**Kick-off: table-top gripper robot for beginners' programming lessons**

A school-equipment supplier wants a small wheeled robot with a gripper, sold in class sets. Pupils program it to drive round a walled arena, find an object and fetch it. The supplier's technicians repair it with a screwdriver, so worn parts must be replaceable.

- **Volume and cost:** 2,000 a year. Aim for 80 euros each, assembled, with tooling paid separately.
- **Storage:** each robot goes into a tray 250 x 150 mm and 190 mm high, with its leads plugged in. No more than 550 g.
- **Place of use:** dry classrooms, on a flat table. The arena's walls are 150 mm high. The robot must sense the wall on its right and an object ahead.
- **Driving:** at least 0.1 m/s.
- **Load:** a plastic beaker 45 mm across and 95 mm tall, up to 30 g. It may slide along the table.
- **Supply:** 4.8 V from the schools' own AA nickel-metal hydride cells (2,000 mAh), charged outside the robot. It must drive for two hours. The cells may be reached only with a tool, and no fastener may come loose in a pupil's hand.
- **Rough hands:** 25 N up or down at the tip of the gripper, and 50 N pressing on the top. Pupils will also force the gripper open or shut, and will tell it to close on something for minutes. None of this may damage it.
- **Experiments:** pupils connect their own circuits with the schools' 2 mm test leads. A lead from the robot's supply in a signal socket must do no harm.
- **Control:** one button on the body stops every drive. When a program hangs, a teacher must be able to reload it over a USB-C lead without opening the robot.

Layout, processes and suppliers are open. Please come back with a concept and a verdict on each point above.

# The design

**Hands, not beakers, set the loads**

The beaker weighs 0.29 N and stays on the table. The hands are a hundred times stronger: 25 N at the gripper, 50 N on top. So I size the structure for hands and the drives for the small loads, and put something that yields between the two.

**Cells on end inside a 100 mm circle**

A body 100 mm across leaves room in the tray for jaws and leads. Four AA cells lying flat need about 58 mm square. The two gearmotors leave only 29 mm between their encoders, so a flat pack would lie above them, out of reach from the floor. I stand the cells up instead: a bought holder, 29.5 x 31.5 x 58 mm, sits just behind the axle and drops out through a floor door.

The main board is 64 x 50 mm. Lying flat it won't fit the 40 mm wide crest of the hood, so it stands too, in slotted posts on a deck at mid-height.

**Four supports on one table**

The gripper pulls the centre of gravity to about 1.6 mm ahead of the axle, 58 mm up (estimates). With only a rear ball the robot falls on its nose. With only a front ball it tips back above 9.81 x 1.6 / 58 = 0.27 m/s². It needs both, but two rigid balls can lift the tyres off an uneven table.

So the front ball is fixed and the rear one slides 0.8 mm each way under a 0.6 N spring. At 4.4 N total weight the front ball carries (4.4 x 1.6 + 0.6 x 49) / 25 = 1.5 N, which leaves 2.3 N on the tyres.

**Wheels that slip before they stall**

Each 28 mm wheel has a small brushed gearmotor with 210:1 reduction and an encoder. At 80 rpm it drives at 0.117 m/s. The same motor with 298:1 reaches only 0.083 m/s.

With a friction of 0.8, each tyre slips at 0.8 x 1.2 N x 14 mm = 13 N mm. The motor is rated at 40 N mm, so a robot against a wall spins its wheels and doesn't cook its motors.

The 50 N push, 10 mm ahead of the axle, puts about 15 N on each wheel; straight above the axle it is 25 N. The wheel's middle is 6 mm outside the gearbox, so the 3 mm shaft then sees 150 N mm, or 57 MPa. The motor lies in two cradles of the floor plate under a PA6 clamp. The clamp's screw bosses end 0.2 mm below the motor's top, so the screws bend it on to the motor and take up tolerances.

**Jaws that may be prised**

Two servos would drive two jaws simply, but the cost aim favours one. It drives the left jaw 1:1. Two equal module 1 sectors, 28 mm apart, turn the right jaw the other way.

A rigid drive fails in class: 10 N sideways at the tip, 49 mm from the pivot, is 0.49 N m, and a 9 g servo stalls at 0.15. So a preloaded torsion spring sits between servo and gear. It yields from 0.36 N mm/degree x 70 = 25 N mm, by up to 66 degrees either way. The jaws' whole swing is 63 degrees, and the controller halts the servo 6 degrees short of either end. Forcing the jaws then winds the spring by at most 60 degrees, and the servo sees 0.36 x 130 = 47 N mm, too close to its rated 50 to count as shown. On a beaker it carries 27, so it can push without stalling.

Each jaw gets half of the 25 N mm, which is 0.26 N at the tip. Sliding the beaker takes about 0.3 x 0.29 = 0.09 N. Flat jaws could let a round beaker slip out forwards, so each jaw is bent: its outer blade slopes back inwards at 45 degrees. A 45 mm beaker touches all four foam pads.

**Hinges that stay in line**

An upper bearing in the gripper's cover would depend on how that cover sits. I put both bearings of each jaw in the frame, where one mould pin cores them in line. 25 N at the tip gives 25 x 49 / 41.3 = 30 N on each bearing. The 3 mm thick ABS jaw twists under 25 x 27 = 675 N mm, about 7 MPa. The shaft is a 4 mm stainless hinge pin held by a clip, so a broken jaw can be changed.

The module stands on three screws: two on the shoulders and one through a fork on the base. The fork's slot is open below, so 25 N upwards at the tip hangs on the shoulder screws, 121 mm behind it. With the fork 54 mm lower, that pair also shares 25 x 121 / 54 = 56 N sideways.

**Shells for 2,000 a year**

Printing the 22 plastic pieces of each robot would take many hours of machine time and leave surfaces to finish. Injection moulding fits both volume and cost aim. The shells are self-coloured ABS, mostly 2 mm thick with 1 degree of draft, and need no paint. Upright seams cost a slide on each side cover and two on the gripper's housing; I accept those for clean joints.

- The servo's gear, the sectors and the wheel hubs: acetal, which runs dry. The jaws carry their own teeth, in ABS. Motor clamps and the spring's hub: PA6.
- Tyres: pressed rubber, stretched over a ridge on the hub.
- Jaw shafts: turned and milled. Springs: coiled. Pads: die-cut.
- Bought: gearmotors, servo, ball casters, cell holder, switch, connectors and screws.

**Leads in the wrong socket**

Twelve 2 mm sockets sit at the left rear. Each of the five signals has 1 kilohm and a clamp to 3.3 V, so even freshly charged cells at 5.6 V drive only (5.6 - 3.3) / 1,000 = 2.3 mA into an input, or 5.6 mA into an output that is held low. The socket supplies are current-limited. The servo plugs in here as well, so pupils can see how it is wired.

Inside, battery, button and USB plugs have different numbers of ways, but the lamp's plug fits the battery's socket. The lamp needs a socket of another size before release. Leads to a cover or to the floor plate have the slack to part it from the body, and none crosses a driven joint. The cells feed a resettable fuse and then the latching side button, which cuts everything.

**Building and opening it**

1. Button, deck, main board and leads go on the base shell, then the hood and side covers. Four screws driven up through the base's pillars clamp deck, hood and covers together.
2. Motors, casters, USB board and front sensor go on the floor plate, which closes the base with four screws.
3. Cells and door follow. The gripper is built apart and goes on last, with its servo lead and the wall sensor's plug.

Service runs backwards. The gripper comes off with three screws, and the floor plate brings both drives out with four.

**Check against the memo**

- **Cost:** not costed. One servo, one sector shape for both jaws, brushed motors and unpainted mouldings serve it. Quotes for parts, mouldings and assembly must be set against the 80 euros.
- **Tray:** met. About 218 x 127 x 164 mm over jaws, lead loop and lamp, in 250 x 150 x 190.
- **Mass:** met by estimate, 450 g of the 550 allowed; to be weighed.
- **Sensing:** the wall sensor looks right from 117 mm, below the wall's top; the front one sits at 18 mm. Range to be tested.
- **Speed:** met at 4.8 V, 0.117 m/s against 0.1. Below about 4.1 V, on nearly empty cells, it falls short; if they sink that low within the two hours, the gearmotors need a lower reduction.
- **Beaker:** met for size; sliding it upright isn't shown. The pads push from 71.5 mm up, so the drag tips it with 0.09 x 71.5 = 6.4 N mm against its weight's 0.29 x 22.5 = 6.5. Whether the grip steadies it is to be tested; if not, the jaws must sit lower. The jaws grip between 68 and 105 mm above the table and can't lift, so low objects are out of reach, and anything over 109 mm tall can catch the gear sectors.
- **Two hours:** met by estimate. 2,000 mAh / 0.8 A = 2.5 h of driving with a load; the current is to be measured.
- **Cell access:** met, one captive screw.
- **25 N and 50 N:** the stresses worked out above are low; hood, deck, the rear caster's bridge, screw bosses, the lamp's glue under a palm, the jaws' bores and the clamps' grip on the motors are to be tested. A push straight above the axle puts 25 N on each wheel, which asks 25 x 26 / 12 = 54 N of a clamp estimated at 45. The clamp then bends (54 - 45) x 0.2 / 45 = 0.04 mm further and springs back, which harms nothing; how much of its grip the PA6 loses by creep is to be tested. A free-standing robot tips at about 0.9 N down on the jaw tips; whether that fall harms them is to be tested too.
- **Forced or blocked jaws:** to be tested. Told to shut fully on the beaker, the servo carries 0.36 x (70 + 6) = 27 N mm of its rated 50. Full wind-up would take 49, and a spring wire 1% thicker would use up that margin. If the servo ran to the ends of the swing, jaws prised from fully shut to the open stops would use all of the spring's 66 degrees, and jaws squeezed shut from wide open 65. So the controller halts the servo 6 degrees short of either end: forcing the jaws takes at most 60 degrees and loads the servo with 0.36 x (70 + 60) = 47 N mm. A wire 2% thicker still exceeds the rating, so the spring must be made softer. Rounds under about 41 mm will sit loose in the jaws.
- **Wrong lead:** not fully shown. It is 5.6 mA at most, and the controller's data sheet must allow that on a pin.
- **Repair:** met for tyres, jaws, drives and boards, but missed for the button, whose nut needs a spanner. The lamp is glued in, so it is changed with the hood, and a wheel's push-on ring must be replaced once it is off. A snap-in button, whose catches a screwdriver can release, must replace the one with the nut; a latching one that bears the drives' starting current has yet to be found, and its hole worked out.
- **Stop and reload:** met. The USB socket and a loader key are reached through the floor. USB doesn't power the robot, so the cells must be in.

Weak spots still open: hard acceleration, above about 1.4 m/s², lifts the nose, so the controller must limit it. With tolerances at their worst the rear ball may hang up to 0.4 mm clear, and the robot then rocks slightly (an estimate to be tested); the ball's downward travel must grow from 0.8 to at least 1.2 mm. Without its gripper it leans back about 0.9 degrees; I have to ask the buyer whether it will be driven like that.

I haven't yet put the changes to the button, the lamp's socket, the jaws' spring and the rear ball's travel into the model below. The button and the travel alter moulded parts, so the model can't be released before all four are in. The servo's limit is a setting in the controller, and no robot may go out without it.

design.py (build123d, millimetres) builds the pieces and their assembly, and ends with product, the parts list, where each made piece names the folder of its shop programs. Its other words: bodies: what moves as one, the first standing still; joins: how the copies of a body hold; joints: a tree, each at 0 in the pose drawn; lifted: off the floor for this move; stops: copies that meet at the end of a range; couples: gears, screws, belts and cables; rolls: how it runs on the floor; springs: their two ends; cables: drawn only; order: each copy with the way it comes from, and how far; show: about six seconds of the product at work; along: threaded on before the wire is fixed; window: a spring in windows of both bodies; yearly: how many are made in a year; spec: the ratings, loads, sizes and flows of such a product; drives: what moves each axis; tools: tool points with their payload. Part 1 of 3:

FILE: design.py
"""Teaching robot with its gripper module. Forward is +x, left is +y."""

from functools import cache
from math import acos, asin, cos, degrees, hypot, radians, sin, sqrt, tan

from build123d import *


# Mouldings
WALL, THIN_WALL = 2, 1.6
RIB = 1.5  # at the root
DRAFT = 1
RIB_DRAFT, ROOT_R = 0.6, 0.5
CORNER_R = 0.7  # inside, where two walls meet; more would thicken a square edge until it sinks
SHUT_OFF = 3  # lean of the edges at which a mould's halves meet
SEAM_GAP = 0.2
GATE_RELIEF = 0.7  # room for the stub of a gate
FAR = 200
PRESS = 0.06  # interference of metal in plastic, on the diameter
PLUG_GRIP, PIN_GRIP = 0.02, 0.004  # interference of plugs in their sockets, a side
PILOT, CLEAR, BOSS_D, HEAD_ROOM = 2.1, 2.9, 5.6, 5.8  # for 2.6 mm thread-forming screws
SMALL_PILOT, SMALL_CLEAR, SMALL_BOSS_D = 1.8, 2.4, 4.6  # for 2.2 mm thread-forming screws

# Body
BODY_D = 100
UNDERSIDE, SEAM, FRONT_TONGUE, REAR_TONGUE, SHOULDER, HEIGHT = 4, 40, 56, 87, 107, 160
CREST_W, CROWN_FLAT, CREST_EDGE_R, SHOULDER_EDGE_R = 40, 3, 2.5, 3
FLOOR_TOP = UNDERSIDE + WALL
SHELF = SEAM - WALL
LIP_H, LIP_SPANS = 2.5, [(-27, -14), (14, 38)]
RETURN_X = 41  # where the flanges inside the tongues' edges end, at their top
PROP_R, PROP_T, PROP_ANGLES = 43.5, 1.7, (52, -52, 104, -104)  # ribs inside the skirt
FRONT_PILLAR, REAR_PILLAR = (26, 29), (-18, 32)
PILLAR_D, PILLAR_BORE, SPIGOT_D = 9.6, 6.6, 5.2
FLOOR_SCREWS = [(x, side * y) for x, y in ((34, 25), (-31, 28)) for side in (1, -1)]
CUP_D, CUP_TOP, CUP_SEAT, PILOT_DEPTH = 9, 9, 7, 8
PILLARS = [(x, side * y) for x, y in (FRONT_PILLAR, REAR_PILLAR) for side in (1, -1)]
DECK_Z = REAR_TONGUE - WALL
FOOT_TOP, FOOT_W = REAR_TONGUE + WALL, 11
COVER_BOSS_D, FOOT_COLLAR_H = 6.6, 2  # 27 mm2 of each boss bear on a foot of the hood
SPRUE_D, COVER_SPRUE = 3, (32, 24)  # on each side cover, under a tab of the gripper housing
DOWEL_D, DOWELS = 2.6, [(REAR_PILLAR[0], side * 23.5) for side in (1, -1)]  # between deck and hood
BUTTON_Z, BUTTON_D = 41.5, 16
BUTTON_BODY_D, BUTTON_DEPTH, BUTTON_PITCH, KEY_D, KEY_L, KEY_TRAVEL = 12, 16, 5, 10, 4, 1.2
BUTTON_SEAT, BUTTON_FLAT, EAR_T = 48.6, 5.6, 2.2  # the flat ear of the base in which the button is clamped
NUT_AF, NUT_T, NUT_PITCH, NUT_ROOM = 14, 2, 0.75, 24  # M12 x 0.75 panel nut
EYE_Z, EYE_D = 18, 5
LAMP_D, LAMP_SEAT, LAMP_COLLAR_D, LAMP_COLLAR_H = 5, 156.5, 8, 0.8  # 5 mm lamp, T-1 3/4

# Drive
AXLE_X, WHEEL_D, WHEEL_W, TRACK = 10, 28, 7, 100
AXLE_Z = WHEEL_D / 2
ARCH_L, ARCH_W, ARCH_TOP, ARCH_R, ARCH_EDGE_R = 35, 114, 32, 9, 3.5
RIM_D, RIDGE_H, RIDGE_W, TYRE_STRETCH, TREAD_EDGE_R = 23, 0.6, 2, 0.6, 1.2
MOTOR_W, MOTOR_H, MOTOR_L, GEARBOX_L = 12, 10, 24, 9  # N20 gearmotor
MOTOR_SHAFT_D, MOTOR_SHAFT_FLAT, MOTOR_SHAFT_L = 3, 1, 10  # N20 shaft, 2.5 over the flat
MOTOR_FACE, MOTOR_FLAT_START = 44, 2
HUB_D, HUB_ENDS = 6.5, (-4.4, 2.8)  # about the wheel's middle; it stops at the end of the shaft's flat
MOTOR_SEAT, MOTOR_TOP = AXLE_Z - MOTOR_H / 2, AXLE_Z + MOTOR_H / 2
ENCODER_SOCKET = (27.5, 12)  # behind the gearbox's face, above the shaft
CRADLES, CLAMP_Y, CLAMP_SPAN, CLAMP_W = (24, 40), 36, 23, 12
CLAMP_DRAW = 0.2  # the bosses end below the motor's top, so that the screws bend each clamp on to its motor
CLAMP_SCREWS = [(AXLE_X + way * CLAMP_SPAN / 2, side * CLAMP_Y) for side in (1, -1) for way in (1, -1)]
BALL_D, CASTER_D, CASTER_SPAN, CASTER_FLANGE = 9.5, 13, 20, 5.5  # flange above the ball's centre
FRONT_BALL, REAR_BALL, BALL_Z = 35, -39, BALL_D / 2
CASTER_SEAT, CASTER_TOP = BALL_Z + CASTER_FLANGE, BALL_Z + CASTER_FLANGE + WALL
FRONT_EARS, REAR_EARS = ([(x, side * CASTER_SPAN / 2) for side in (1, -1)] for x in (FRONT_BALL, REAR_BALL))
# The rear caster is sprung with 0.6 N: it keeps the robot on its front ball, and leaves the tyres over half of the weight
CASTER_TRAVEL, GUIDE_D, GUIDE_H, BRIDGE_SPAN, BRIDGE_W = 0.8, 2.6, 5, 35, 7  # the travel each way
COIL_WIRE, COIL_D, COIL_TURNS, COIL_FREE, COIL_FITTED = 0.35, 4.5, 14, 16, 12
BRIDGE_Z, BRIDGE_SCREWS = CASTER_TOP + COIL_FITTED, [(REAR_BALL, side * BRIDGE_SPAN / 2) for side in (1, -1)]

# Battery
CELL_D, CELL_L, BAY_D = 14.3, 50.3, 14.6  # AA, IEC HR6
HOLDER_L, HOLDER_W, HOLDER_H, CELL_PITCH = 29.5, 31.5, 58, (14.8, 16.4)
WELL_X, WELL_L, WELL_W, WELL_WALL, WELL_RIM = -14, 32.2, 34.2, 1.5, 4  # inside, at the mouth
WELL_ROOF = FLOOR_TOP + HOLDER_H + 0.5
SNAP_PITCH, SNAP_STUDS, SNAP_STUD_H, SNAP_L, SNAP_W, SNAP_H = 12.7, (5.7, 8.4), 3, 25, 12.5, 6  # PP3 snap terminals, IEC 60086
FINGER_W, FINGER_SPAN, FINGER_H = 14, 48, 14  # room to pinch the holder
DOOR_STRIP_W, DOOR_ENDS, DOOR_SLIDE, DOOR_PLAY = FINGER_W + 2 * WELL_WALL, (-35.5, 30.5), 2.5, 0.2
DOOR_SCREW_Y, DOOR_SEAT, DOOR_WEB, INSERT_D, INSERT_L = -30.5, 6.3, 1.6, 3.5, 4  # M2.5 insert
DOOR_SCREW_D, DOOR_SCREW_L, DOOR_NECK_D, RETAINER_D, RETAINER_T, RETAINER_PRESS = 2.5, 12, 1.8, 5, 0.8, 0.08  # captive screw and its washer
INSERT_TOP = DOOR_SEAT + DOOR_SCREW_L
DOOR_CUP_TOP = INSERT_TOP - INSERT_L - 1

# Boards
BOARD_T = 1.6
MAIN_W, MAIN_H, MAIN_X, MAIN_Y, MAIN_FOOT = 64, 50, 2, 8.6, 89
SLOT_DEPTH, SLOT_TOP, KEEPER_SPAN = 1.5, 115, 40
DECK_ENDS, DECK_WINDOWS, DECK_WINDOW_Y = (-35, 39), [(-28, 3), (6, 33)], (-15, -3)
DECK_RIB_Y, DECK_RIB_H = 17.5, 3
PH_PITCH, PH_HEIGHT, PH_MATED, PH_HOLE = 2, 6, 8, 0.75  # JST PH
SH_HEIGHT, SH_MATED = 4.3, 6.3  # JST SH
SOCKETS = {  # on the main board: ways, x, y, turn
    "battery": (2, -25, -19, 0), "button": (3, -17, -19, 0), "left motor": (6, -5, -19, 0), "right motor": (6, 10.5, -19, 0),
    "load sensor": (4, 24, -19, 0), "ports": (8, -26, -1, 90), "pod": (4, -26, 16, 90), "lamp": (2, 25, 18, 90), "usb": (5, 20, -10, 0)}
SENSOR_W, SENSOR_H, SENSOR_T, SENSOR_X = 12, 17, 1.2, 44
CHIP_UP = EYE_Z - FLOOR_TOP
USB_X, USB_BOARD_L, USB_BOARD_W, USB_SCREW_SPAN = 18, 28, 20, 21  # the programming socket's board, over the floor plate
USB_L, USB_W, USB_H = 8.94, 3.2, 7.5  # USB Type-C receptacle
USB_AT, LOADER_KEY_AT, USB_SOCKET = (0, 5.5), (0, -1), (5, 0, -6.5, 0)  # on that board
USB_Z, USB_SCREWS = UNDERSIDE + 0.3 + USB_H, [(way * USB_SCREW_SPAN / 2, 0) for way in (1, -1)]

# Socket strip
PORT_ANGLE, PORT_Z, PORT_PITCH, PORT_ROWS, PORT_SPAN = 140, 61, 7, 6, 8
STRIP_W, STRIP_H, STRIP_FACE, COLLAR_D, COLLAR_H = 17, 45, 3.2, 5.5, 1.4
PORT_W, PORT_H, PORT_DEPTH, PORT_SCREW_SPAN = 18, 41, 2.9, 28
CONTACT_D, CONTACT_L, TAIL_D, PLUG_PIN_D = 3.2, 7, 1.5, 2  # 2 mm test socket
PORT_NOTCH_W = PORT_SPAN + CONTACT_D + 0.4
PORT_NOTCH_TOP = PORT_Z + (PORT_ROWS - 1) * PORT_PITCH / 2 + CONTACT_D / 2 + 0.3
PLUG_D, PLUG_L = 4.5, 22
PORTS = [(column * PORT_SPAN / 2, (row - (PORT_ROWS - 1) / 2) * PORT_PITCH) for column in (1, -1) for row in range(PORT_ROWS)]
PLUGGED = {"yellow": PORTS[3], "red": PORTS[PORT_ROWS], "black": PORTS[0]}

# Sensor pod and its lead
POD_X, POD_L, POD_W, POD_H = 1, 22, 16.4, 19
POD_Y = -28.5  # its gate's stub stands clear of the hood
POD_EYE = (3.5, 10)  # x and z, in its outer side
POD_BOARD_W, POD_SCREWS = 17, [(7.5, 4.5), (-7.5, 4.5)]
JACK_L, JACK_W, JACK_H, JACK_NOSE_D, JACK_PIN_D, JACK_PIN_L = 12, 6, 5, 4, 2.5, 11.5  # 2.5 mm four-pole jack
POD_BOARD_Y = -JACK_H / 2
BOOT_X, BOOT_D, BOOT_H, BOOT_OUTLET = -2.5, 8, 15, 11.5
RELIEF_ANGLE, RELIEF_LEAN, RELIEF_D, RELIEF_H = -162, 12, 7, 17
RELIEF_NECK = 4
RELIEF_Z = REAR_TONGUE + RELIEF_NECK / 2

# Gripper
NOSE_X, NOSE_W, NOSE_TAPER, NOSE_EDGE_R = 91, 56, 7, 2.5
NOSE_TOP = SHOULDER + WALL
NOSE_CHIN, NOSE_RISE, TAB_X = 58, 7, 20.5
NOSE_HEEL = 35  # the side walls end on the covers in a land 1 wide, not in a feather edge
SIDE_SCREW_X, SIDE_SCREW_Z = 68, (72, 103)
FRAME_Z, FRAME_W, FRAME_TOP, FRAME_FRONT, FRONT_T = 58, 50, SHOULDER, 91.3, 2.9
FORK_Z, FORK_W, FORK_T, FORK_BOSS_L = 53, 14, 2.6, 7  # the module's third fixing, on the base's front tongue
CHEEK_REAR, CHEEK_T, LUG_T, HEAD_W, HEAD_REAR = 60, 2.4, 3.5, 44, 88.5
WINDOW_X, WINDOW_H, MULLION_W = 87.5, 5.4, 4.4  # for the jaws' teeth
LEAD_SLOT = (41.5, 28)
PIVOT_X, PIVOT_Y, LUG_D, LUG_FLARE = 98, 14, 10, 20
JAW_Z, JAW_H, JAW_T, KNUCKLE_D, END_PLAY = 86.5, 37, 3, 7.5, 0.4
JAW_ARM, JAW_OUT, JAW_FINGER, JAW_IN = 38, 38, 27, 45  # lengths and angles of the two blades
JAW_RANGE = (-18, 45)  # 3 to 100 between the tips
SERVO_RANGE = (JAW_RANGE[0] + 6, JAW_RANGE[1] - 6)  # where the controller halts it, to spare the saver; it grips rounds from 41 up
JAW_STOP, STOP_TOP = 48, 78  # where a hand that prises the jaws open is stopped
MID_RANGE = sum(JAW_RANGE) / 2
SECTOR_ANGLE = -90 - MID_RANGE
PAD_L, PAD_H, PAD_T, PAD_R, PAD_AT = 16, 30, 2, 2, (15, 17.5)
SHAFT_D, SHAFT_FLAT, NECK_D, NECK_FLAT, RUNNING, JAW_SEAT = 4, 1.6, 3, 1, 0.25, 5.5
JAW_FOOT, JAW_TOP = JAW_Z - JAW_H / 2, JAW_Z + JAW_H / 2
MODULE, TEETH, SECTOR_TEETH, PRESSURE_ANGLE, BACKLASH, FACE_W = 1, 28, 8, 20, 0.15, 4
CORING_R, CORING_W = 9.8, 2.8
SECTOR_GAP = 0.5  # under the teeth as they swing over the housing, with the jaw down on its lower lug
SECTOR_Z, CAP_D, CAP_H, CAP_EDGE_R = NOSE_TOP + END_PLAY + SECTOR_GAP, 16, 12, 4
LOWER_LUG, UPPER_LUG = JAW_FOOT - END_PLAY - LUG_T, JAW_TOP + END_PLAY  # their undersides
GROOVE_D, GROOVE_W, CLIP_D, CLIP_T = 2.3, 0.65, 6, 0.6  # DIN 6799
GROOVE_Z = LOWER_LUG - END_PLAY - GROOVE_W
SHAFT_Z, SHAFT_TOP = GROOVE_Z - 1.25, SECTOR_Z + CAP_H - WALL
SHAFT_L, SHAFT_CHAMFER = SHAFT_TOP - SHAFT_Z, 0.3
SHAFT_FOOT, FLAT_END, SHAFT_STEP = (z - SHAFT_Z for z in (JAW_FOOT, JAW_TOP - END_PLAY, SECTOR_Z))
KNURL_L = 8
DRIVE_TEETH, JAW_TEETH, SAVER_TEETH, DRIVE_ANGLE = 24, 7, 8, 15  # the 1:1 pair between servo and left jaw
SERVO_X, SERVO_Y = PIVOT_X - MODULE * DRIVE_TEETH * cos(radians(DRIVE_ANGLE)), PIVOT_Y - MODULE * DRIVE_TEETH * sin(radians(DRIVE_ANGLE))
SERVO_Z = 76.4  # underside of the flange
SERVO_L, SERVO_W, SERVO_NOSE, SERVO_BELOW, SERVO_ABOVE, SERVO_HOLES, SERVO_EAR_T = 22.5, 12, 6, 16, 10.7, 28, 2.5  # 9 g servo
SPLINE_D, SPLINE_DEPTH, SPLINE_TEETH, SPLINE_H, SPLINE_TAP = 4.8, 0.25, 21, 3.2, 4.5  # its output, tapped M2
SERVO_MID = SERVO_L / 2 - SERVO_NOSE
SERVO_SCREWS = [(SERVO_X, SERVO_Y - SERVO_MID - way * SERVO_HOLES / 2) for way in (1, -1)]
SERVO_LEAD_Z, DOORWAY_W, DOORWAY_TOP = SERVO_Z - SERVO_BELOW + 4.5, 7, 68

# Servo saver. A torsion spring holds a dog of the hub in line with a dog of the gear, and yields either way
SAVER_RANGE, SAVER_ANGLE = 66, 180 + DRIVE_ANGLE + MID_RANGE  # the dogs' direction
SAVER_WIRE, SAVER_COIL_R, SAVER_TURNS, SAVER_PITCH, SAVER_PRELOAD, SAVER_BEND_R, SAVER_LEG = 0.8, 5.75, 5, 0.9, 70, 1.6, 12.3
SAVER_LIFT, SAVER_SKIRT, SKIRT_R, SAVER_SEAT, SAVER_SEAT_R = 0.3, 3, 8.9, 2.6, 6.6
JOURNAL_D, JOURNAL_L, SLEEVE_D, DOG_W, GEAR_DOG, HUB_DOG = 7, 9.4, 9.6, 4, (7.4, 9), (9.6, 11.4)
SAVER_Z, SPLINE_TOP = SERVO_Z + SERVO_ABOVE + SAVER_LIFT, SPLINE_H - SAVER_LIFT
LEG_Y = (DOG_W + SAVER_WIRE) / 2
LEG_LEAD = degrees(asin((LEG_Y - SAVER_BEND_R) / (SAVER_COIL_R + SAVER_BEND_R)))  # where each leg leaves the coil
SAVER_RISE = SAVER_PITCH * (SAVER_TURNS + LEG_LEAD / 180)
LEG_TIPS = [(SAVER_LEG, -LEG_Y, SAVER_WIRE / 2), (SAVER_LEG, LEG_Y, SAVER_WIRE / 2 + SAVER_RISE)]

# Leads
CORE_D, THIN_CORE_D, POD_LEAD_D = 1.2, 1, 3
FINE_CORE_D, SH_PITCH, ENCODER_PITCH = 0.5, 1, 1.5
POD_LEAD_BOW = (-40, -38, 134)  # the lead bows outward, with the slack to lift its plug out of the jack
SERVO_LOOP = [(45, 120, 0), (58, 110, 0), (73, 101, -2), (87, 79, -5), (96, 58, -9), (91, 44, -13)]  # from the body's axis, height, across

STAND = (Align.CENTER, Align.CENTER, Align.MIN)
HANG = (Align.CENTER, Align.CENTER, Align.MAX)
CUT, KEEP = Mode.SUBTRACT, Mode.INTERSECT


# Sizes that follow from the taper

def slope(angle):
    return tan(radians(angle))


def polar(length, angle):
    return Vector(length * cos(radians(angle)), length * sin(radians(angle)))


def radius(z):
    """Of the body's outside."""
    return BODY_D / 2 - (z - UNDERSIDE) * slope(DRAFT)


def crest(z):
    """Half the width of the hood and of the base's tongues."""
    return CREST_W / 2 - (z - REAR_TONGUE) * slope(DRAFT)


def flank(x, z):
    """Half the width of the gripper housing."""
    return NOSE_W / 2 + (NOSE_X - x) * slope(NOSE_TAPER) + (NOSE_TOP - z) * slope(DRAFT)


# Features that many pieces use

def block(x0, x1, y0, y1, z0, z1):
    return Solid.make_box(abs(x1 - x0), abs(y1 - y0), abs(z1 - z0), Plane((min(x0, x1), min(y0, y1), min(z0, z1))))


def drawn(sketch, root, tip, draft=RIB_DRAFT):
    """The sketch at height root, tapering toward height tip."""
    solids = [Solid.extrude_taper(face, Vector(0, 0, abs(tip - root)), draft) for face in sketch.faces()]
    return Compound([(s if tip > root else s.mirror(Plane.XY)).translate((0, 0, root)) for s in solids])


def rib(x0, x1, y0, y1, root, tip, draft=RIB_DRAFT):
    return drawn(Face.make_rect(abs(x1 - x0), abs(y1 - y0)).translate(((x0 + x1) / 2, (y0 + y1) / 2)), root, tip, draft)


def bosses(points, root, tip, d, draft=DRAFT, mode=Mode.ADD):
    """Drafted posts, or cored holes, d across at the tip."""
    ends = (d / 2 + abs(tip - root) * slope(draft), d / 2)
    with Locations(*[(x, y, min(root, tip)) for x, y in points]):
        Cone(*(ends if tip > root else ends[::-1]), abs(tip - root), align=STAND, mode=mode)


def blend(part, z):
    """Rounds the roots, at height z, of what was added last."""
    fillet(part.edges(Select.LAST).filter_by_position(Axis.Z, z - 0.01, z + 0.01), ROOT_R)


def holes(points, z0, z1, d, mouth=None, lead=0.4):
    """Upright holes, with a lead-in at the height mouth."""
    with Locations(*[(x, y, z0) for x, y in points]):
        Cylinder(d / 2, z1 - z0, align=STAND, mode=CUT)
    if mouth is not None:
        bosses(points, mouth, mouth + (lead if mouth == z0 else -lead), d, 45, CUT)


def pilots(points, mouth, end, d):
    """Cored holes for thread-forming screws: d across where the thread grips, drafted, with a lead-in."""
    at_mouth = d + d * 2 * slope(RIB_DRAFT)
    bosses(points, mouth, end, at_mouth - 2 * abs(end - mouth) * slope(RIB_DRAFT), RIB_DRAFT, CUT)
    bosses(points, mouth, mouth + (0.35 if end > mouth else -0.35), at_mouth - 0.05, 45, CUT)


def u_shape(d, centre, end):
    """Half round about the height centre, and widening from there to the height end."""
    way = 1 if end > centre else -1
    with BuildSketch() as outline:
        with BuildLine():
            bow = CenterArc((0, centre), d / 2, -way * DRAFT, -way * (180 - 2 * DRAFT))
            half = (bow @ 0).X + abs(end - (bow @ 0).Y) * slope(DRAFT)
            Polyline(bow @ 0, (half, end), (-half, end), bow @ 1)
        make_face()
    return outline.sketch


def flatted(d, flat):
    """The section of a shaft whose flat faces +x."""
    with BuildSketch() as section:
        Circle(d / 2)
        with Locations((flat, 0)):
            Rectangle(d, d, align=(Align.MIN, Align.CENTER), mode=CUT)
    return section.sketch


# The skin, from which the shells are cut

def barrel(z0, z1, inset=0):
    return Solid.make_cone(radius(z0) - inset, radius(z1) - inset, z1 - z0, Plane((0, 0, z0)))


@cache
def slab(z0, z1, inset=0, x0=-FAR, x1=FAR):
    """What lies between the crest's flat sides."""
    with BuildPart() as part:
        with BuildSketch(Plane.YZ.offset(x0)):
            Polygon((inset - crest(z0), z0), (crest(z0) - inset, z0), (crest(z1) - inset, z1), (inset - crest(z1), z1), align=None)
        extrude(amount=x1 - x0)
    return part.part


@cache
def arches(inset=0):
    """Both wheel housings, as one bar through the base."""
    with BuildPart() as part:
        with BuildSketch(Plane.XY.offset(UNDERSIDE)):
            with Locations((AXLE_X, 0)):
                Rectangle(ARCH_L - 2 * inset, ARCH_W - 2 * inset)
        extrude(amount=ARCH_TOP - inset - UNDERSIDE, taper=DRAFT)
        fillet(part.edges().filter_by(Axis.Y).group_by(Axis.Z)[-1], ARCH_R - inset)
        fillet([e for e in part.edges() if abs(e.center().Y) > TRACK / 2 and e.center().Z > UNDERSIDE + 1], ARCH_EDGE_R - inset)
    return part.part


@cache
def dome(inset=0):
    """The hood: a dome behind the lamp, the same crown run straight ahead of it."""
    r = (radius(HEIGHT) - CROWN_FLAT) / (1 / cos(radians(DRAFT)) - slope(DRAFT))
    centre, low = Vector(CROWN_FLAT, HEIGHT - r), SEAM
    with BuildSketch(Plane.YZ) as half:
        with BuildLine():
            crown = CenterArc(centre, r - inset, DRAFT, 90 - DRAFT)
            Polyline(crown @ 1, (0, HEIGHT - inset), (0, low), (radius(low) - inset, low), crown @ 0)
        make_face()
    with BuildPart() as part:
        extrude(half.sketch, amount=BODY_D, dir=(1, 0, 0))
        mirror(about=Plane.XZ)
        revolve(half.sketch, Axis.Z, 180)
        add(slab(FRONT_TONGUE - WALL, FAR, inset), mode=KEEP)
        creases = [e for e in part.edges() if abs(e.center().Y) > CREST_W / 3 and e.center().Z > FRONT_TONGUE and 1 < abs(e.center().X) < BODY_D - 1]
        fillet(creases, max(CREST_EDGE_R - inset, 1))
        add(block(BODY_D / 3, FAR, -FAR, FAR, 0, FAR) - barrel(0, 2 * FAR, inset), mode=CUT)
        if inset:  # behind the front wall
            fillet([e for e in part.edges() if e.bounding_box().min.X > BODY_D / 3 and e.center().Z > FRONT_TONGUE], CORNER_R)
    return part.part


@cache
def shoulders(inset=0):
    with BuildPart() as part:
        add(barrel(SEAM + SEAM_GAP - inset, SHOULDER - inset, inset))
        fillet(part.edges().sort_by(Axis.Z)[-1], SHOULDER_EDGE_R - inset)
    return part.part


@cache
def nose(inset=0):
    """The gripper housing before it is fitted to the body."""
    low, top = SEAM, NOSE_TOP - inset
    with BuildPart() as part:
        for z in (low, top):
            front = NOSE_X + (NOSE_TOP - z) * slope(DRAFT) + 2 * inset
            with BuildSketch(Plane.XY.offset(z)):
                Polygon(*[(x, side * (flank(x, z) - inset)) for x, side in ((TAB_X, -1), (front, -1), (front, 1), (TAB_X, 1))], align=None)
        loft(ruled=True)
        fillet([e for e in part.edges().group_by(Axis.Z)[-1] if abs(e.center().Y) > 1], max(NOSE_EDGE_R - inset, 1))
    return part.part


@cache
def button_notch():
    """In the right cover, round the base's ear."""
    with BuildPart() as part:
        with BuildSketch(Plane.XZ.offset(BODY_D / 2 - 3 * WALL)):
            add(u_shape(BUTTON_D + 2 * SEAM_GAP, BUTTON_Z, SHELF))
        extrude(amount=4 * WALL)
    return part.part


@cache
def button_ear():
    """Its inside is drafted both ways from the button's axis."""
    foot, inside = BUTTON_Z - BUTTON_D / 2 - 0.5, EAR_T - BUTTON_SEAT
    lean = BUTTON_D * slope(RIB_DRAFT)
    with BuildPart() as part:
        with BuildSketch(Plane.XZ.offset(-inside)):
            add(u_shape(BUTTON_D, BUTTON_Z, foot))
        extrude(amount=EAR_T)
        with BuildSketch(Plane.YZ):
            Polygon((inside - lean, BUTTON_Z + BUTTON_D), (-BODY_D, BUTTON_Z), (inside - lean, BUTTON_Z - BUTTON_D), (inside, BUTTON_Z), align=None)
        extrude(amount=BUTTON_D, both=True, mode=KEEP)
    return part.part


@cache
def button_hole():
    """With the bezel's spot face, and a flat that keeps the button from turning."""
    with BuildPart() as part:
        with BuildSketch(Plane.XZ.offset(BUTTON_SEAT - EAR_T - 0.5)):
            add(flatted(BUTTON_BODY_D + 0.2, BUTTON_FLAT + 0.1).translate((0, BUTTON_Z)))
        extrude(amount=BODY_D)
        with Locations(Plane((0, -BUTTON_SEAT, BUTTON_Z), z_dir=(0, -1, 0))):
            Cylinder(BUTTON_D / 2 + 0.3, BODY_D, align=STAND)
    return part.part


# Base

@cache
def base_body():
    with BuildPart() as part:
        add(barrel(UNDERSIDE, REAR_TONGUE))
        add(block(-FAR, FAR, -FAR, FAR, SEAM, SHOULDER) - slab(0, HEIGHT, 0, -2 * FAR, 2 * FAR), mode=CUT)
        add(block(0, FAR, -FAR, FAR, FRONT_TONGUE, FAR), mode=CUT)
        add(arches())
    return part.part


@cache
def tongue_ends():
    """What lies beyond the edges of the tongues' flanges, which lean from the seam up."""
    with BuildPart() as part:
        with BuildSketch(Plane.XZ):
            for way, top in ((1, FRONT_TONGUE), (-1, REAR_TONGUE)):
                root = RETURN_X - (top - SEAM) * slope(SHUT_OFF)
                outline = [(root + SEAM * slope(DRAFT), 0), (FAR, 0), (FAR, top), (RETURN_X, top), (root, SEAM)]
                Polygon(*[(way * x, z) for x, z in outline[::way]], align=None)
        extrude(amount=BODY_D, both=True)
    return part.part


@cache
def base_room():
    """It leaves a shelf under each side cover, open round the button's nut, and a tapered flange inside each edge of the tongues."""
    round_nut = block(-NUT_ROOM / 2, NUT_ROOM / 2, -FAR, BUTTON_DEPTH + 8 - BODY_D / 2, 0, SEAM)
    with BuildPart() as part:
        add(barrel(UNDERSIDE, SHOULDER, WALL))
        add(block(-FAR, FAR, -FAR, FAR, SHELF, HEIGHT) - slab(0, FAR, RIB, -2 * FAR, 2 * FAR) - round_nut, mode=CUT)
        corners = part.edges().filter_by_position(Axis.Z, SHELF - 0.1, SHOULDER - 1).filter_by(lambda e: hypot(e.center().X, e.center().Y) > PROP_R)
        fillet(corners - corners.filter_by_position(Axis.Z, SHELF + 0.1, SEAM + 0.1), CORNER_R)
        add(slab(SHELF - WALL, SHOULDER, 0, -RETURN_X, RETURN_X) - tongue_ends())
        add(arches(WALL))
    return part.part


@cache
def fork_pilot():
    """For a thread-forming screw from the front."""
    with BuildPart() as part:
        with BuildSketch(Plane.XZ):
            mouth, end = radius(FORK_Z), radius(FORK_Z) - FORK_BOSS_L + 1
            Polygon((end, 0), (BODY_D, 0), (BODY_D, PILOT / 2 + 0.35), (mouth, PILOT / 2 + 0.35), (mouth - 0.3, PILOT / 2 + 0.05), (end, PILOT / 2 - 0.01), align=None)
        revolve(axis=Axis.X)
    return part.part.translate((0, 0, FORK_Z))


@cache
def make_base_shell():
    with BuildPart() as part:
        add(base_body())
        add(base_room(), mode=CUT)
        # Rib that stiffens the front tongue and keeps the load sensor in its slots, and the boss for the gripper's fork
        inside = radius(FRONT_TONGUE) - WALL / 4
        add(rib(PROP_R, inside, -PROP_T / 2, PROP_T / 2, FRONT_TONGUE, FLOOR_TOP + SENSOR_H + 0.4))
        with BuildSketch(Plane.YZ.offset(radius(FORK_Z) - FORK_BOSS_L)):
            add(u_shape(BOSS_D, FORK_Z, FRONT_TONGUE))
        extrude(amount=FORK_BOSS_L - WALL / 2)
        add(fork_pilot(), mode=CUT)
        # Ribs that bear the floor plate beside the wheels
        for angle in PROP_ANGLES:
            add(rib(PROP_R, radius(SHELF) - WALL / 4, -PROP_T / 2, PROP_T / 2, SHELF, FLOOR_TOP).rotate(Axis.Z, angle))
        # Lips that locate the side covers
        lip = barrel(SEAM, SEAM + LIP_H, WALL + 0.15) - barrel(SEAM, SEAM + LIP_H, WALL + 0.15 + RIB)
        for x0, x1 in LIP_SPANS:
            add(lip & block(x0, x1, -FAR, FAR, 0, FAR))
        # Pillars for the deck; their screws go in from below, before the floor plate, and a funnel leads each into its bore
        bosses(PILLARS, SEAM, DECK_Z, PILLAR_D, RIB_DRAFT)
        blend(part, SEAM)
        bosses(PILLARS, DECK_Z, REAR_TONGUE - 0.2, SPIGOT_D - 0.1)
        bosses(PILLARS, SHELF, DECK_Z - WALL, PILLAR_BORE, RIB_DRAFT, CUT)
        bosses(PILLARS, SHELF, SHELF + WALL, PILLAR_BORE, 35, CUT)
        holes(PILLARS, DECK_Z - WALL, REAR_TONGUE, CLEAR, DECK_Z - WALL, 0.3)
        # Bosses for the floor plate, tied to the wall and cored from above
        bosses(FLOOR_SCREWS, SHELF, CUP_TOP, BOSS_D)
        for x, y in FLOOR_SCREWS:
            tie = rib(hypot(x, y), radius(SHELF) - WALL / 4, -RIB / 2, RIB / 2, SHELF, CUP_TOP + PILOT_DEPTH)
            add(tie.rotate(Axis.Z, Vector(1, 0).get_signed_angle(Vector(x, y), Vector(0, 0, 1))))
        bosses(FLOOR_SCREWS, SEAM, CUP_TOP + PILOT_DEPTH, CLEAR, mode=CUT)
        pilots(FLOOR_SCREWS, CUP_TOP, CUP_TOP + PILOT_DEPTH, PILOT)
        # Ear for the button, and the load sensor's eye
        add(button_ear())
        add(button_hole(), mode=CUT)
        with BuildSketch(Plane.YZ.offset(SENSOR_X)):
            with Locations((0, EYE_Z)):
                Circle(EYE_D / 2)
        extrude(amount=BODY_D, mode=CUT)
    return part.part


@cache
def door_outline(grow=0, slide=0):
    with BuildSketch() as outline:
        with Locations((WELL_X, -slide / 2)):
            Rectangle(WELL_L - 2 * DOOR_PLAY + 2 * grow, WELL_W + 2 * WELL_WALL + 2 * grow + slide)
        with Locations((WELL_X, (sum(DOOR_ENDS) - slide) / 2)):
            RectangleRounded(DOOR_STRIP_W + 2 * grow, DOOR_ENDS[1] - DOOR_ENDS[0] + 2 * grow + slide, 1.5 + grow)
    return outline.sketch


@cache
def well(grow=0):
    """With a pocket at each side of its mouth, for finger and thumb."""
    with BuildPart() as part:
        for length, width, r, roof in ((WELL_L, WELL_W, 2, WELL_ROOF), (FINGER_W, FINGER_SPAN, 3, FLOOR_TOP + FINGER_H)):
            with BuildSketch(mode=Mode.PRIVATE) as mouth:
                with Locations((WELL_X, 0)):
                    RectangleRounded(length + 2 * grow, width + 2 * grow, r + grow)
            room = drawn(mouth.sketch, FLOOR_TOP, roof + grow, DRAFT).solid()
            add(room.fillet(WELL_WALL / 2 + grow, room.edges().group_by(Axis.Z)[-1]))
        if grow:
            fillet(part.edges(Select.NEW), WELL_WALL / 2)
    return part.part


def on_usb_board(points):
    """Places on the USB board, which lies face down, in the robot's plan."""
    return [(USB_X + y, x) for x, y in points]


@cache
def make_floor_plate():
    """All of it."""
    opening = ARCH_L - 2 * WALL - 0.4
    half, rim = MOTOR_W / 2 + 0.05, radius(FLOOR_TOP) - WALL - 0.2
    with BuildPart() as part:
        with BuildSketch(Plane.XY.offset(UNDERSIDE)):
            Circle(rim)
            with Locations((rim - GATE_RELIEF, 0)):  # a flat keeps the gate's stub off the skirt
                Rectangle(WALL, BODY_D, align=(Align.MIN, Align.CENTER), mode=CUT)
            with Locations((AXLE_X, MOTOR_FACE + THIN_WALL + FAR / 2), (AXLE_X, -MOTOR_FACE - THIN_WALL - FAR / 2)):
                Rectangle(opening, FAR, mode=CUT)
            with Locations((AXLE_X, 0)):
                Rectangle(opening, 2 * (MOTOR_FACE + THIN_WALL))
            with Locations((FRONT_BALL, 0), (REAR_BALL, 0)):
                Circle(CASTER_D / 2 + 0.2, mode=CUT)
            with Locations(*on_usb_board([USB_AT])):
                SlotOverall(USB_L + 0.6, USB_W + 0.6, rotation=90, mode=CUT)
            with Locations(*on_usb_board([LOADER_KEY_AT])):  # a pencil reaches the loader's key
                Circle(2, mode=CUT)
        extrude(amount=WALL)
        # Battery well, open at the top for the holder's snap and its lead, and the boss for the door's insert
        add(well(WELL_WALL))
        blend(part, FLOOR_TOP)
        with BuildSketch(Plane.XY.offset(UNDERSIDE), mode=Mode.PRIVATE) as hatch:
            add(door_outline(DOOR_PLAY, DOOR_SLIDE))
        add(extrude(hatch.sketch, 2 * WALL, mode=Mode.PRIVATE) - well(WELL_WALL), mode=CUT)
        bosses([(WELL_X, DOOR_SCREW_Y)], DOOR_CUP_TOP, INSERT_TOP, 2 * INSERT_D)
        add(rib(WELL_X - 1.5, WELL_X + 1.5, DOOR_SCREW_Y, -FINGER_SPAN / 2, DOOR_CUP_TOP, INSERT_TOP - 0.5))
        add(well(), mode=CUT)
        with BuildSketch(Plane.XY.offset(WELL_ROOF)):
            with Locations((WELL_X, 0)):
                RectangleRounded(WELL_L - 2 * WELL_RIM, WELL_W - 2 * WELL_RIM, 2)
        extrude(amount=WELL_WALL, mode=CUT)
        holes([(WELL_X, DOOR_SCREW_Y)], INSERT_TOP - INSERT_L, INSERT_TOP, INSERT_D - PRESS)
        holes([(WELL_X, DOOR_SCREW_Y)], DOOR_CUP_TOP, INSERT_TOP, 2.7)
        # Motor cradles, with a stop at each end of the motor
        for side in (1, -1):
            for y in CRADLES:
                add(rib(AXLE_X - half - 1.8, AXLE_X + half + 1.8, side * y - 1, side * y + 1, FLOOR_TOP, AXLE_Z + 1.5))
                blend(part, FLOOR_TOP)
                add(rib(AXLE_X - half - 0.1, AXLE_X + half + 0.1, side * y - 2, side * y + 2, MOTOR_TOP, MOTOR_SEAT), mode=CUT)
            add(rib(AXLE_X - half, AXLE_X + half, side * MOTOR_FACE, side * (MOTOR_FACE + THIN_WALL), FLOOR_TOP, MOTOR_SEAT + 1.3))
            tail = MOTOR_FACE - MOTOR_L - 0.3
            add(rib(AXLE_X - 3, AXLE_X + 3, side * (tail - RIB), side * tail, FLOOR_TOP, MOTOR_SEAT + 1.3))
        bosses(CLAMP_SCREWS, FLOOR_TOP, MOTOR_TOP - CLAMP_DRAW, BOSS_D)
        blend(part, FLOOR_TOP)
        pilots(CLAMP_SCREWS, MOTOR_TOP - CLAMP_DRAW, FLOOR_TOP, PILOT)
        # Bosses for the front caster and the USB board
        bosses(FRONT_EARS, FLOOR_TOP, CASTER_SEAT, BOSS_D)
        blend(part, FLOOR_TOP)
        holes(FRONT_EARS, UNDERSIDE, CASTER_SEAT, PILOT, CASTER_SEAT)
        bosses(on_usb_board(USB_SCREWS), FLOOR_TOP, USB_Z, SMALL_BOSS_D)
        blend(part, FLOOR_TOP)
        pilots(on_usb_board(USB_SCREWS), USB_Z, FLOOR_TOP, SMALL_PILOT)
        # Guide pins for the rear caster, which stops on their shoulders, and bosses for its bridge
        stop = CASTER_SEAT - CASTER_TRAVEL
        bosses(REAR_EARS, FLOOR_TOP, stop, GUIDE_D + 1.4)
        bosses(REAR_EARS, stop, stop + GUIDE_H, GUIDE_D, RIB_DRAFT)
        chamfer(part.edges(Select.LAST).group_by(Axis.Z)[-1], 0.4)
        bosses(BRIDGE_SCREWS, FLOOR_TOP, BRIDGE_Z, BOSS_D)
        blend(part, FLOOR_TOP)
        pilots(BRIDGE_SCREWS, BRIDGE_Z, BRIDGE_Z - PILOT_DEPTH, PILOT)
        bosses(BRIDGE_SCREWS, UNDERSIDE, BRIDGE_Z - PILOT_DEPTH, CLEAR, mode=CUT)
        # Slots for the load sensor
        for side in (1, -1):
            add(rib(SENSOR_X - RIB, SENSOR_X + SENSOR_T + RIB, side * (SENSOR_W / 2 - 1), side * (SENSOR_W / 2 + THIN_WALL), FLOOR_TOP, EYE_Z))
        add(rib(SENSOR_X - 0.25, SENSOR_X + SENSOR_T + 0.25, -SENSOR_W / 2 - 0.3, SENSOR_W / 2 + 0.3, EYE_Z, FLOOR_TOP), mode=CUT)
        # Cups that sink the screw heads
        bosses(FLOOR_SCREWS, FLOOR_TOP, CUP_TOP, CUP_D)
        bosses(FLOOR_SCREWS, UNDERSIDE, CUP_SEAT, HEAD_ROOM, mode=CUT)
        holes(FLOOR_SCREWS, CUP_SEAT, CUP_TOP, CLEAR)
    return part.part


@cache
def make_battery_door():
    """All of it."""
    screw, edge = [(WELL_X, DOOR_SCREW_Y)], DOOR_ENDS[1]
    with BuildPart() as part:
        with BuildSketch(Plane.XY.offset(UNDERSIDE)):
            add(door_outline())
        extrude(amount=WALL)
        # Two tabs that hook over the floor plate
        for way in (1, -1):
            with BuildSketch(Plane.YZ.offset(WELL_X + way * DOOR_STRIP_W / 4)):
                Polygon((edge - 2, FLOOR_TOP), (edge, FLOOR_TOP), (edge, FLOOR_TOP + 0.1), (edge + 1.5, FLOOR_TOP + 0.1), (edge + 2.2, FLOOR_TOP + 0.5),
                        (edge + 2.2, FLOOR_TOP + 1.6), (edge - 2, FLOOR_TOP + 1.6), align=None)
            extrude(amount=2.5, both=True)
        # Cup for the captive screw: its head lies below the web; its washer, and its thread when undone, above
        bosses(screw, FLOOR_TOP, DOOR_CUP_TOP, CUP_D - 0.4)
        bosses(screw, UNDERSIDE, DOOR_SEAT, HEAD_ROOM, mode=CUT)
        seat_top = DOOR_SEAT + DOOR_WEB + 1.5 * RETAINER_T
        bosses(screw, DOOR_CUP_TOP, seat_top, RETAINER_D + 0.3, mode=CUT)
        holes(screw, DOOR_SEAT + DOOR_WEB, seat_top, RETAINER_D - RETAINER_PRESS, seat_top, 0.15)
        holes(screw, DOOR_SEAT, DOOR_CUP_TOP, 2.7)
    return part.part


@cache
def make_caster_bridge():
    """Seat of the rear caster's spring."""
    with BuildPart() as part:
        with BuildSketch():
            SlotCenterToCenter(BRIDGE_SPAN, BRIDGE_W, rotation=90)
        extrude(amount=WALL)
        for way in (1, -1):
            add(rib(way * (BRIDGE_W / 2 - 0.3 - RIB), way * (BRIDGE_W / 2 - 0.3), 4 - BRIDGE_SPAN / 2, BRIDGE_SPAN / 2 - 4, WALL, WALL + 2.5))
        bosses([(0, 0)], 0, CASTER_TRAVEL - COIL_FITTED, COIL_D - 2 * COIL_WIRE - 0.7, RIB_DRAFT)
        chamfer(part.edges().sort_by(Axis.Z)[0], 0.4)
        holes([(0, y) for x, y in BRIDGE_SCREWS], 0, WALL, CLEAR)
    return part.part


@cache
def make_caster_spring():
    with BuildPart() as part:
        Cylinder(COIL_D / 2, COIL_FITTED, align=STAND)
        Cylinder(COIL_D / 2 - COIL_WIRE, COIL_FITTED, align=STAND, mode=CUT)
    return part.part


@cache
def make_motor_clamp():
    """All of it."""
    screws = [(CLAMP_SPAN / 2, 0), (-CLAMP_SPAN / 2, 0)]
    side = MOTOR_W / 2 + 0.15
    with BuildPart() as part:
        with BuildSketch():
            SlotOverall(CLAMP_SPAN + 7, CLAMP_W)
        extrude(amount=WALL)
        for way in (1, -1):
            add(rib(way * side, way * (side + RIB), 1 - CLAMP_W / 2, CLAMP_W / 2 - 1, 0, -2.5))
            add(rib(-CLAMP_SPAN / 2 - 0.5, CLAMP_SPAN / 2 + 0.5, way * 3, way * (3 + RIB), WALL, WALL + 2.5))
        holes(screws, 0, WALL, CLEAR)
    return part.part


@cache
def make_wheel_hub():
    """The axis is z, with the outer side up."""
    r, half, web = RIM_D / 2, WHEEL_W / 2, THIN_WALL / 2
    lean = half * slope(DRAFT)
    with BuildPart() as part:
        with BuildSketch(Plane.XZ) as section:
            for way, end in zip((-1, 1), HUB_ENDS):
                outline = [(0, 0), (r + RIDGE_H, 0), (r + RIDGE_H, RIDGE_W / 2), (r, RIDGE_W / 2), (r, half - 0.4), (r - 0.4, half), (r - THIN_WALL, half),
                           (r - THIN_WALL - lean, web), (HUB_D / 2 + lean, web), (HUB_D / 2, abs(end)), (0, abs(end))]
                Polygon(*[(x, way * z) for x, z in outline[::way]], align=None)
            fillet([v for v in section.vertices() if abs(abs(v.Y) - web) < 0.01], ROOT_R)
        revolve(axis=Axis.Z)
        extrude(flatted(MOTOR_SHAFT_D - PRESS, MOTOR_SHAFT_FLAT - PRESS / 2), amount=WHEEL_W, both=True, mode=CUT)
        holes([(0, 0)], HUB_ENDS[0], MOTOR_FACE + MOTOR_FLAT_START - TRACK / 2, MOTOR_SHAFT_D + 0.4, HUB_ENDS[0], 0.2)
        with PolarLocations((HUB_D / 2 + r - THIN_WALL) / 2, 6):
            Cylinder(1.75, WHEEL_W, mode=CUT)
    return part.part


@cache
def make_tyre():
    bore = (RIM_D - TYRE_STRETCH) / 2
    with BuildPart() as part:
        with BuildSketch(Plane.XZ) as section:
            with Locations((bore, 0)):
                Rectangle(WHEEL_D / 2 - bore, WHEEL_W, align=(Align.MIN, Align.CENTER))
            fillet(section.vertices().group_by(Axis.X)[-1], TREAD_EDGE_R)
            with Locations((bore, 0)):
                Rectangle(RIDGE_H, RIDGE_W, align=(Align.MIN, Align.CENTER), mode=CUT)
        revolve(axis=Axis.Z)
    return part.part


# Body

@cache
def make_deck():
    """All of it."""
    with BuildPart() as part:
        with BuildSketch(Plane.XY.offset(DECK_Z)) as plan:
            with Locations((sum(DECK_ENDS) / 2, 0)):
                RectangleRounded(DECK_ENDS[1] - DECK_ENDS[0], CREST_W, 5)
            for x, y in (FRONT_PILLAR, REAR_PILLAR):
                with Locations((x, 0)):
                    SlotCenterToCenter(2 * y, FOOT_W, rotation=90)
            for x0, x1 in DECK_WINDOWS:
                with Locations(((x0 + x1) / 2, sum(DECK_WINDOW_Y) / 2)):
                    RectangleRounded(x1 - x0, DECK_WINDOW_Y[1] - DECK_WINDOW_Y[0], 3, mode=CUT)
        extrude(amount=WALL)
        holes(PILLARS, DECK_Z, REAR_TONGUE, SPIGOT_D + 0.1, DECK_Z)
        bosses(DOWELS, REAR_TONGUE, FOOT_TOP, DOWEL_D)
        for y in (0, DECK_RIB_Y, -DECK_RIB_Y):
            add(rib(DECK_ENDS[0] + 2.5, DECK_ENDS[1] - 2.5, y - RIB / 2, y + RIB / 2, DECK_Z, DECK_Z - DECK_RIB_H))
            blend(part, DECK_Z)
        # Slotted posts for the main board, each with a buttress, and a rib below, that bear the push on a plug
        for way in (1, -1):
            edge = MAIN_X + way * MAIN_W / 2
            add(rib(edge - way * SLOT_DEPTH, edge + way * WALL, MAIN_Y - BOARD_T - WALL, MAIN_Y + WALL, REAR_TONGUE, SLOT_TOP))
            blend(part, REAR_TONGUE)
            add(rib(edge + way * 0.4, edge + way * WALL, MAIN_Y, MAIN_Y + 8, REAR_TONGUE, SLOT_TOP))
            add(rib(edge + way * 0.5, edge + way * WALL, -DECK_RIB_Y, DECK_RIB_Y, DECK_Z, DECK_Z - DECK_RIB_H))
        lean = (SLOT_TOP - MAIN_FOOT) * slope(RIB_DRAFT) + 0.15
        add(rib(MAIN_X - MAIN_W / 2 - lean, MAIN_X + MAIN_W / 2 + lean, MAIN_Y - BOARD_T - lean, MAIN_Y + lean, SLOT_TOP, MAIN_FOOT), mode=CUT)
    return part.part


@cache
def relief_notch():
    """Where the pod's lead enters, between the hood and the rear tongue."""
    half = RELIEF_NECK / 2
    flare = half + (RELIEF_NECK + 1) * slope(SHUT_OFF) + 0.02
    notch = rib(radius(RELIEF_Z) - WALL - 1, radius(RELIEF_Z) + 1, -flare, flare, REAR_TONGUE - 1, RELIEF_Z + half, SHUT_OFF)
    return notch.rotate(Axis.Z, RELIEF_ANGLE)


@cache
def below_hood():
    """Only the hood's front wall reaches below the deck."""
    hem = FRONT_TONGUE + SEAM_GAP
    with BuildPart() as part:
        with BuildSketch(Plane.XZ):
            Polygon((-FAR, 0), (FAR, 0), (FAR, hem), (DECK_ENDS[1] + 2, hem), (DECK_ENDS[1], REAR_TONGUE), (-FAR, REAR_TONGUE), align=None)
        extrude(amount=FAR, both=True)
    return part.part


@cache
def make_hood():
    board_top = MAIN_FOOT + MAIN_H + 0.5
    with BuildPart() as part:
        add(dome())
        add(dome(WALL), mode=CUT)
        add(below_hood(), mode=CUT)
        # Feet that lie on the deck, each with a collar that takes a cover's boss
        with BuildSketch(Plane.XY.offset(REAR_TONGUE)):
            for x, y in (FRONT_PILLAR, REAR_PILLAR):
                with Locations((x, 0)):
                    SlotCenterToCenter(2 * y, FOOT_W, rotation=90)
            Rectangle(FAR, CREST_W - WALL, mode=CUT)
        extrude(amount=WALL)
        rim = FOOT_TOP + FOOT_COLLAR_H
        bosses(PILLARS, FOOT_TOP, rim, FOOT_W - 1)
        holes(PILLARS, FOOT_TOP, rim, COVER_BOSS_D + 0.25, rim, 0.6)
        holes(PILLARS, REAR_TONGUE, FOOT_TOP, CLEAR)
        holes(DOWELS, REAR_TONGUE, FOOT_TOP, DOWEL_D + 0.2, REAR_TONGUE)
        # Keepers for the main board's upper edge
        for way in (1, -1):
            x = MAIN_X + way * KEEPER_SPAN / 2
            keeper = rib(x - RIB / 2, x + RIB / 2, MAIN_Y - 5, CREST_W, HEIGHT, board_top - 2.5)
            notch = rib(x - RIB, x + RIB, MAIN_Y - BOARD_T - 0.65, MAIN_Y + 0.65, board_top - 2.5, board_top, 10)
            add((keeper - notch) & dome(WALL / 2))
        # Seat of the lamp, and the collar round it
        bosses([(0, 0)], HEIGHT - WALL / 2, LAMP_SEAT, LAMP_D + 3)
        bosses([(0, 0)], HEIGHT - WALL / 2, HEIGHT + LAMP_COLLAR_H, LAMP_COLLAR_D - 0.6, 10)
        holes([(0, 0)], LAMP_SEAT, HEIGHT + 1, LAMP_D + 0.1, LAMP_SEAT, 0.3)
        add(relief_notch(), mode=CUT)
    return part.part

def side_cover(side):
    """What both covers share."""
    screws = [(x, y) for x, y in PILLARS if y * side > 0]
    with BuildPart() as part:
        add(shoulders())
        add(shoulders(WALL), mode=CUT)
        add(slab(0, HEIGHT, -SEAM_GAP), mode=CUT)
        add(block(-FAR, FAR, 0, -side * FAR, 0, FAR), mode=CUT)
        # Bosses that clamp the hood's feet and the deck; the front one also takes the gripper's screw
        bosses(screws, SHOULDER - WALL, FOOT_TOP, COVER_BOSS_D, RIB_DRAFT)
        for x, y in screws:
            tie = rib(hypot(x, y), radius(SHOULDER) - WALL * 0.7, -RIB / 2, RIB / 2, SHOULDER - WALL, FOOT_TOP + 4)
            add(tie.rotate(Axis.Z, Vector(1, 0).get_signed_angle(Vector(x, y), Vector(0, 0, 1))))
        pilots(screws[1:], FOOT_TOP, SHOULDER - WALL, PILOT)
        for mouth in (FOOT_TOP, SHOULDER):
            pilots(screws[:1], mouth, (FOOT_TOP + SHOULDER) / 2, PILOT)
    return part.part


@cache
def port_notch():
    """Behind the socket strip; the uppermost contacts locate the strip in it."""
    half = PORT_NOTCH_W / 2 + (PORT_NOTCH_TOP - SEAM) * slope(SHUT_OFF)
    notch = rib(radius(SEAM) - 3 * WALL, BODY_D, -half, half, SEAM, PORT_NOTCH_TOP, SHUT_OFF)
    return notch.rotate(Axis.Z, PORT_ANGLE)


@cache
def make_left_cover():
    with BuildPart() as part:
        add(side_cover(1))
        add(port_notch(), mode=CUT)
    return part.part


@cache
def make_right_cover():
    with BuildPart() as part:
        add(side_cover(-1))
        add(button_notch(), mode=CUT)
        holes([(POD_X + x, POD_Y + y) for x, y in POD_SCREWS], SHOULDER - WALL, SHOULDER, SMALL_CLEAR)
    return part.part


PORT_PLACE = Rot(0, 0, PORT_ANGLE) * Pos(radius(PORT_Z), 0, PORT_Z) * Rot(0, -DRAFT, 0) * Plane.YZ.location
PORT_SCREWS = [(0, PORT_SCREW_SPAN / 2), (0, -PORT_SCREW_SPAN / 2)]


@cache
def strip_body(inset=0):
    with BuildPart() as part:
        with BuildSketch(Plane.XY.offset(-1)):
            RectangleRounded(STRIP_W - 2 * inset, STRIP_H - 2 * inset, 2.5 - inset)
        extrude(amount=STRIP_FACE + 1 - inset, taper=DRAFT)
        fillet(part.edges().group_by(Axis.Z)[-1], ROOT_R)
    return part.part


@cache
def make_socket_strip():
    """z points out of the body, y up."""
    with BuildPart() as part:
        add(strip_body())
        add(strip_body(THIN_WALL), mode=CUT)
        add(barrel(0, SHOULDER).moved(PORT_PLACE.inverse()), mode=CUT)
        bosses(PORTS, STRIP_FACE, STRIP_FACE + COLLAR_H, COLLAR_D, 10)
        bosses(PORT_SCREWS, STRIP_FACE - THIN_WALL, -PORT_DEPTH, SMALL_BOSS_D)
        holes(PORT_SCREWS, -PORT_DEPTH, STRIP_FACE - 1.1, SMALL_PILOT, -PORT_DEPTH, 0.3)
        holes(PORTS, STRIP_FACE - THIN_WALL, STRIP_FACE + COLLAR_H, CONTACT_D + 0.15, STRIP_FACE - THIN_WALL, 0.3)
    return part.part


@cache
def pod_body(inset=0):
    with BuildPart() as part:
        with BuildSketch():
            RectangleRounded(POD_L - 2 * inset, POD_W - 2 * inset, 2.2 - inset)
        extrude(amount=POD_H - inset, taper=DRAFT)
        if not inset:
            fillet(part.edges().group_by(Axis.Z)[-1], 1.2)
    return part.part


@cache
def make_sensor_pod():
    """Its eye looks out to the right, at the arena's wall, clear of shoulder and gripper."""
    roof, front = POD_H - THIN_WALL, POD_BOARD_Y - SENSOR_T
    with BuildPart() as part:
        add(pod_body())
        add(pod_body(THIN_WALL), mode=CUT)
        # Slots for the pod's board, and the screw bosses
        for way in (1, -1):
            add(rib(way * (POD_BOARD_W / 2 - 1), way * (POD_L / 2 - 1), 1 - POD_W / 2, POD_BOARD_Y + RIB, roof, 4))
        add(rib(-POD_BOARD_W / 2 - 0.35, POD_BOARD_W / 2 + 0.35, front - 0.3, POD_BOARD_Y + 0.3, 0, roof), mode=CUT)
        bosses(POD_SCREWS, roof, 0, SMALL_BOSS_D, RIB_DRAFT)
        pilots(POD_SCREWS, 0, roof - 1, SMALL_PILOT)
        holes([(BOOT_X, 0)], roof, POD_H, JACK_NOSE_D + 0.2, roof, 0.3)
        with BuildSketch(Plane.XZ.offset(-front)):
            with Locations(POD_EYE):
                Circle(EYE_D / 2)
        extrude(amount=POD_W, mode=CUT)
    return part.part


# Gripper

PIVOTS = [(PIVOT_X, PIVOT_Y), (PIVOT_X, -PIVOT_Y)]
SPRUE_POCKETS = [(COVER_SPRUE[0], side * COVER_SPRUE[1]) for side in (1, -1)]


def screw_seat(z):
    """y of the spot face under a side screw."""
    return flank(SIDE_SCREW_X, z) - 0.4


@cache
def lugs(rear):
    with BuildSketch() as plan:
        with Locations(*PIVOTS):
            Circle(LUG_D / 2)
            tangent = polar(LUG_D / 2, 90 - LUG_FLARE)
            root = Vector(rear - PIVOT_X, tangent.Y + (PIVOT_X + tangent.X - rear) * slope(LUG_FLARE))
            Polygon((root.X, -root.Y), (tangent.X, -tangent.Y), tangent, root, align=None)
    return plan.sketch


@cache
def below_chin():
    with BuildPart() as part:
        with BuildSketch(Plane.XZ):
            Polygon((-FAR, -FAR), (FAR, -FAR), *[(x, NOSE_CHIN + (x - NOSE_X) * slope(NOSE_RISE)) for x in (FAR, -FAR)], align=None)
        extrude(amount=FAR, both=True)
    return part.part


@cache
def make_gripper_housing():
    with BuildPart() as part:
        add(nose())
        add(nose(WALL), mode=CUT)
        add(below_chin(), mode=CUT)
        # It hugs the covers, and two tabs reach over the shoulders beside the hood
        add(barrel(0, SHOULDER, -SEAM_GAP), mode=CUT)
        add(rib(0, NOSE_HEEL, -FAR, FAR, SEAM, SHOULDER), mode=CUT)
        add(barrel(SHOULDER, HEIGHT, -0.2) & slab(SHOULDER, HEIGHT, -0.3), mode=CUT)
        holes([(x, y) for x, y in PILLARS[:2]], SHOULDER, NOSE_TOP, CLEAR)
        bosses(SPRUE_POCKETS, SHOULDER, SHOULDER + GATE_RELIEF, SPRUE_D + 2, SHUT_OFF, CUT)  # clear of the covers' sprue stubs
        # Notch that the frame's head locates it by, and the way out for the servo's lead
        add(block(HEAD_REAR, FAR, -HEAD_W / 2 - SEAM_GAP, HEAD_W / 2 + SEAM_GAP, SHOULDER, HEIGHT), mode=CUT)
        with BuildSketch(Plane.XY.offset(SHOULDER)):
            with Locations(LEAD_SLOT):
                SlotOverall(13, 6.5)
        extrude(amount=WALL, mode=CUT)
        for z in SIDE_SCREW_Z:
            for side in (1, -1):
                with Locations(Plane((SIDE_SCREW_X, side * screw_seat(z), z), z_dir=(0, side, 0))):
                    Cylinder(SMALL_BOSS_D / 2, WALL, align=STAND, mode=CUT)
                    Cylinder(SMALL_CLEAR / 2, 3 * WALL, mode=CUT)
    return part.part


@cache
def doorway():
    """The servo's lead leaves its case under a flange. The room for it is open to the rear, where the servo slides in from."""
    x, y = SERVO_SCREWS[1]
    return rib(x - DOORWAY_W, x + DOORWAY_W / 2, y - SMALL_BOSS_D, FRAME_W / 2 - CHEEK_T - 0.8, FRAME_Z, DOORWAY_TOP, 3)


def forward(y0, y1, z0, z1, root, tip):
    """A bar along x that tapers from root to tip."""
    return rib(y0, y1, z0, z1, root, tip).moved(Plane.YZ.location)


@cache
def windows():
    """Where the jaws' teeth pass through the frame's front wall."""
    return Compound([forward(side * MULLION_W / 2, side * FRAME_W, JAW_Z - WINDOW_H / 2, JAW_Z + WINDOW_H / 2, FRAME_FRONT, WINDOW_X) for side in (1, -1)])


@cache
def lug_plate(z, width, front):
    """Two bearing lugs on a ledge of the frame's front wall."""
    lean = (PIVOT_X - FRAME_FRONT) * slope(RIB_DRAFT)
    with BuildPart() as part:
        with BuildSketch(Plane.XY.offset(z - 1)):
            add(lugs(FRAME_FRONT))
            with Locations(((FRAME_FRONT + front) / 2, 0)):
                Rectangle(front - FRAME_FRONT, FRAME_W)
        extrude(amount=LUG_T + 2)
        add(forward(-width / 2, width / 2, z - lean, z + LUG_T + lean, FRAME_FRONT, PIVOT_X + LUG_D), mode=KEEP)
    return part.part
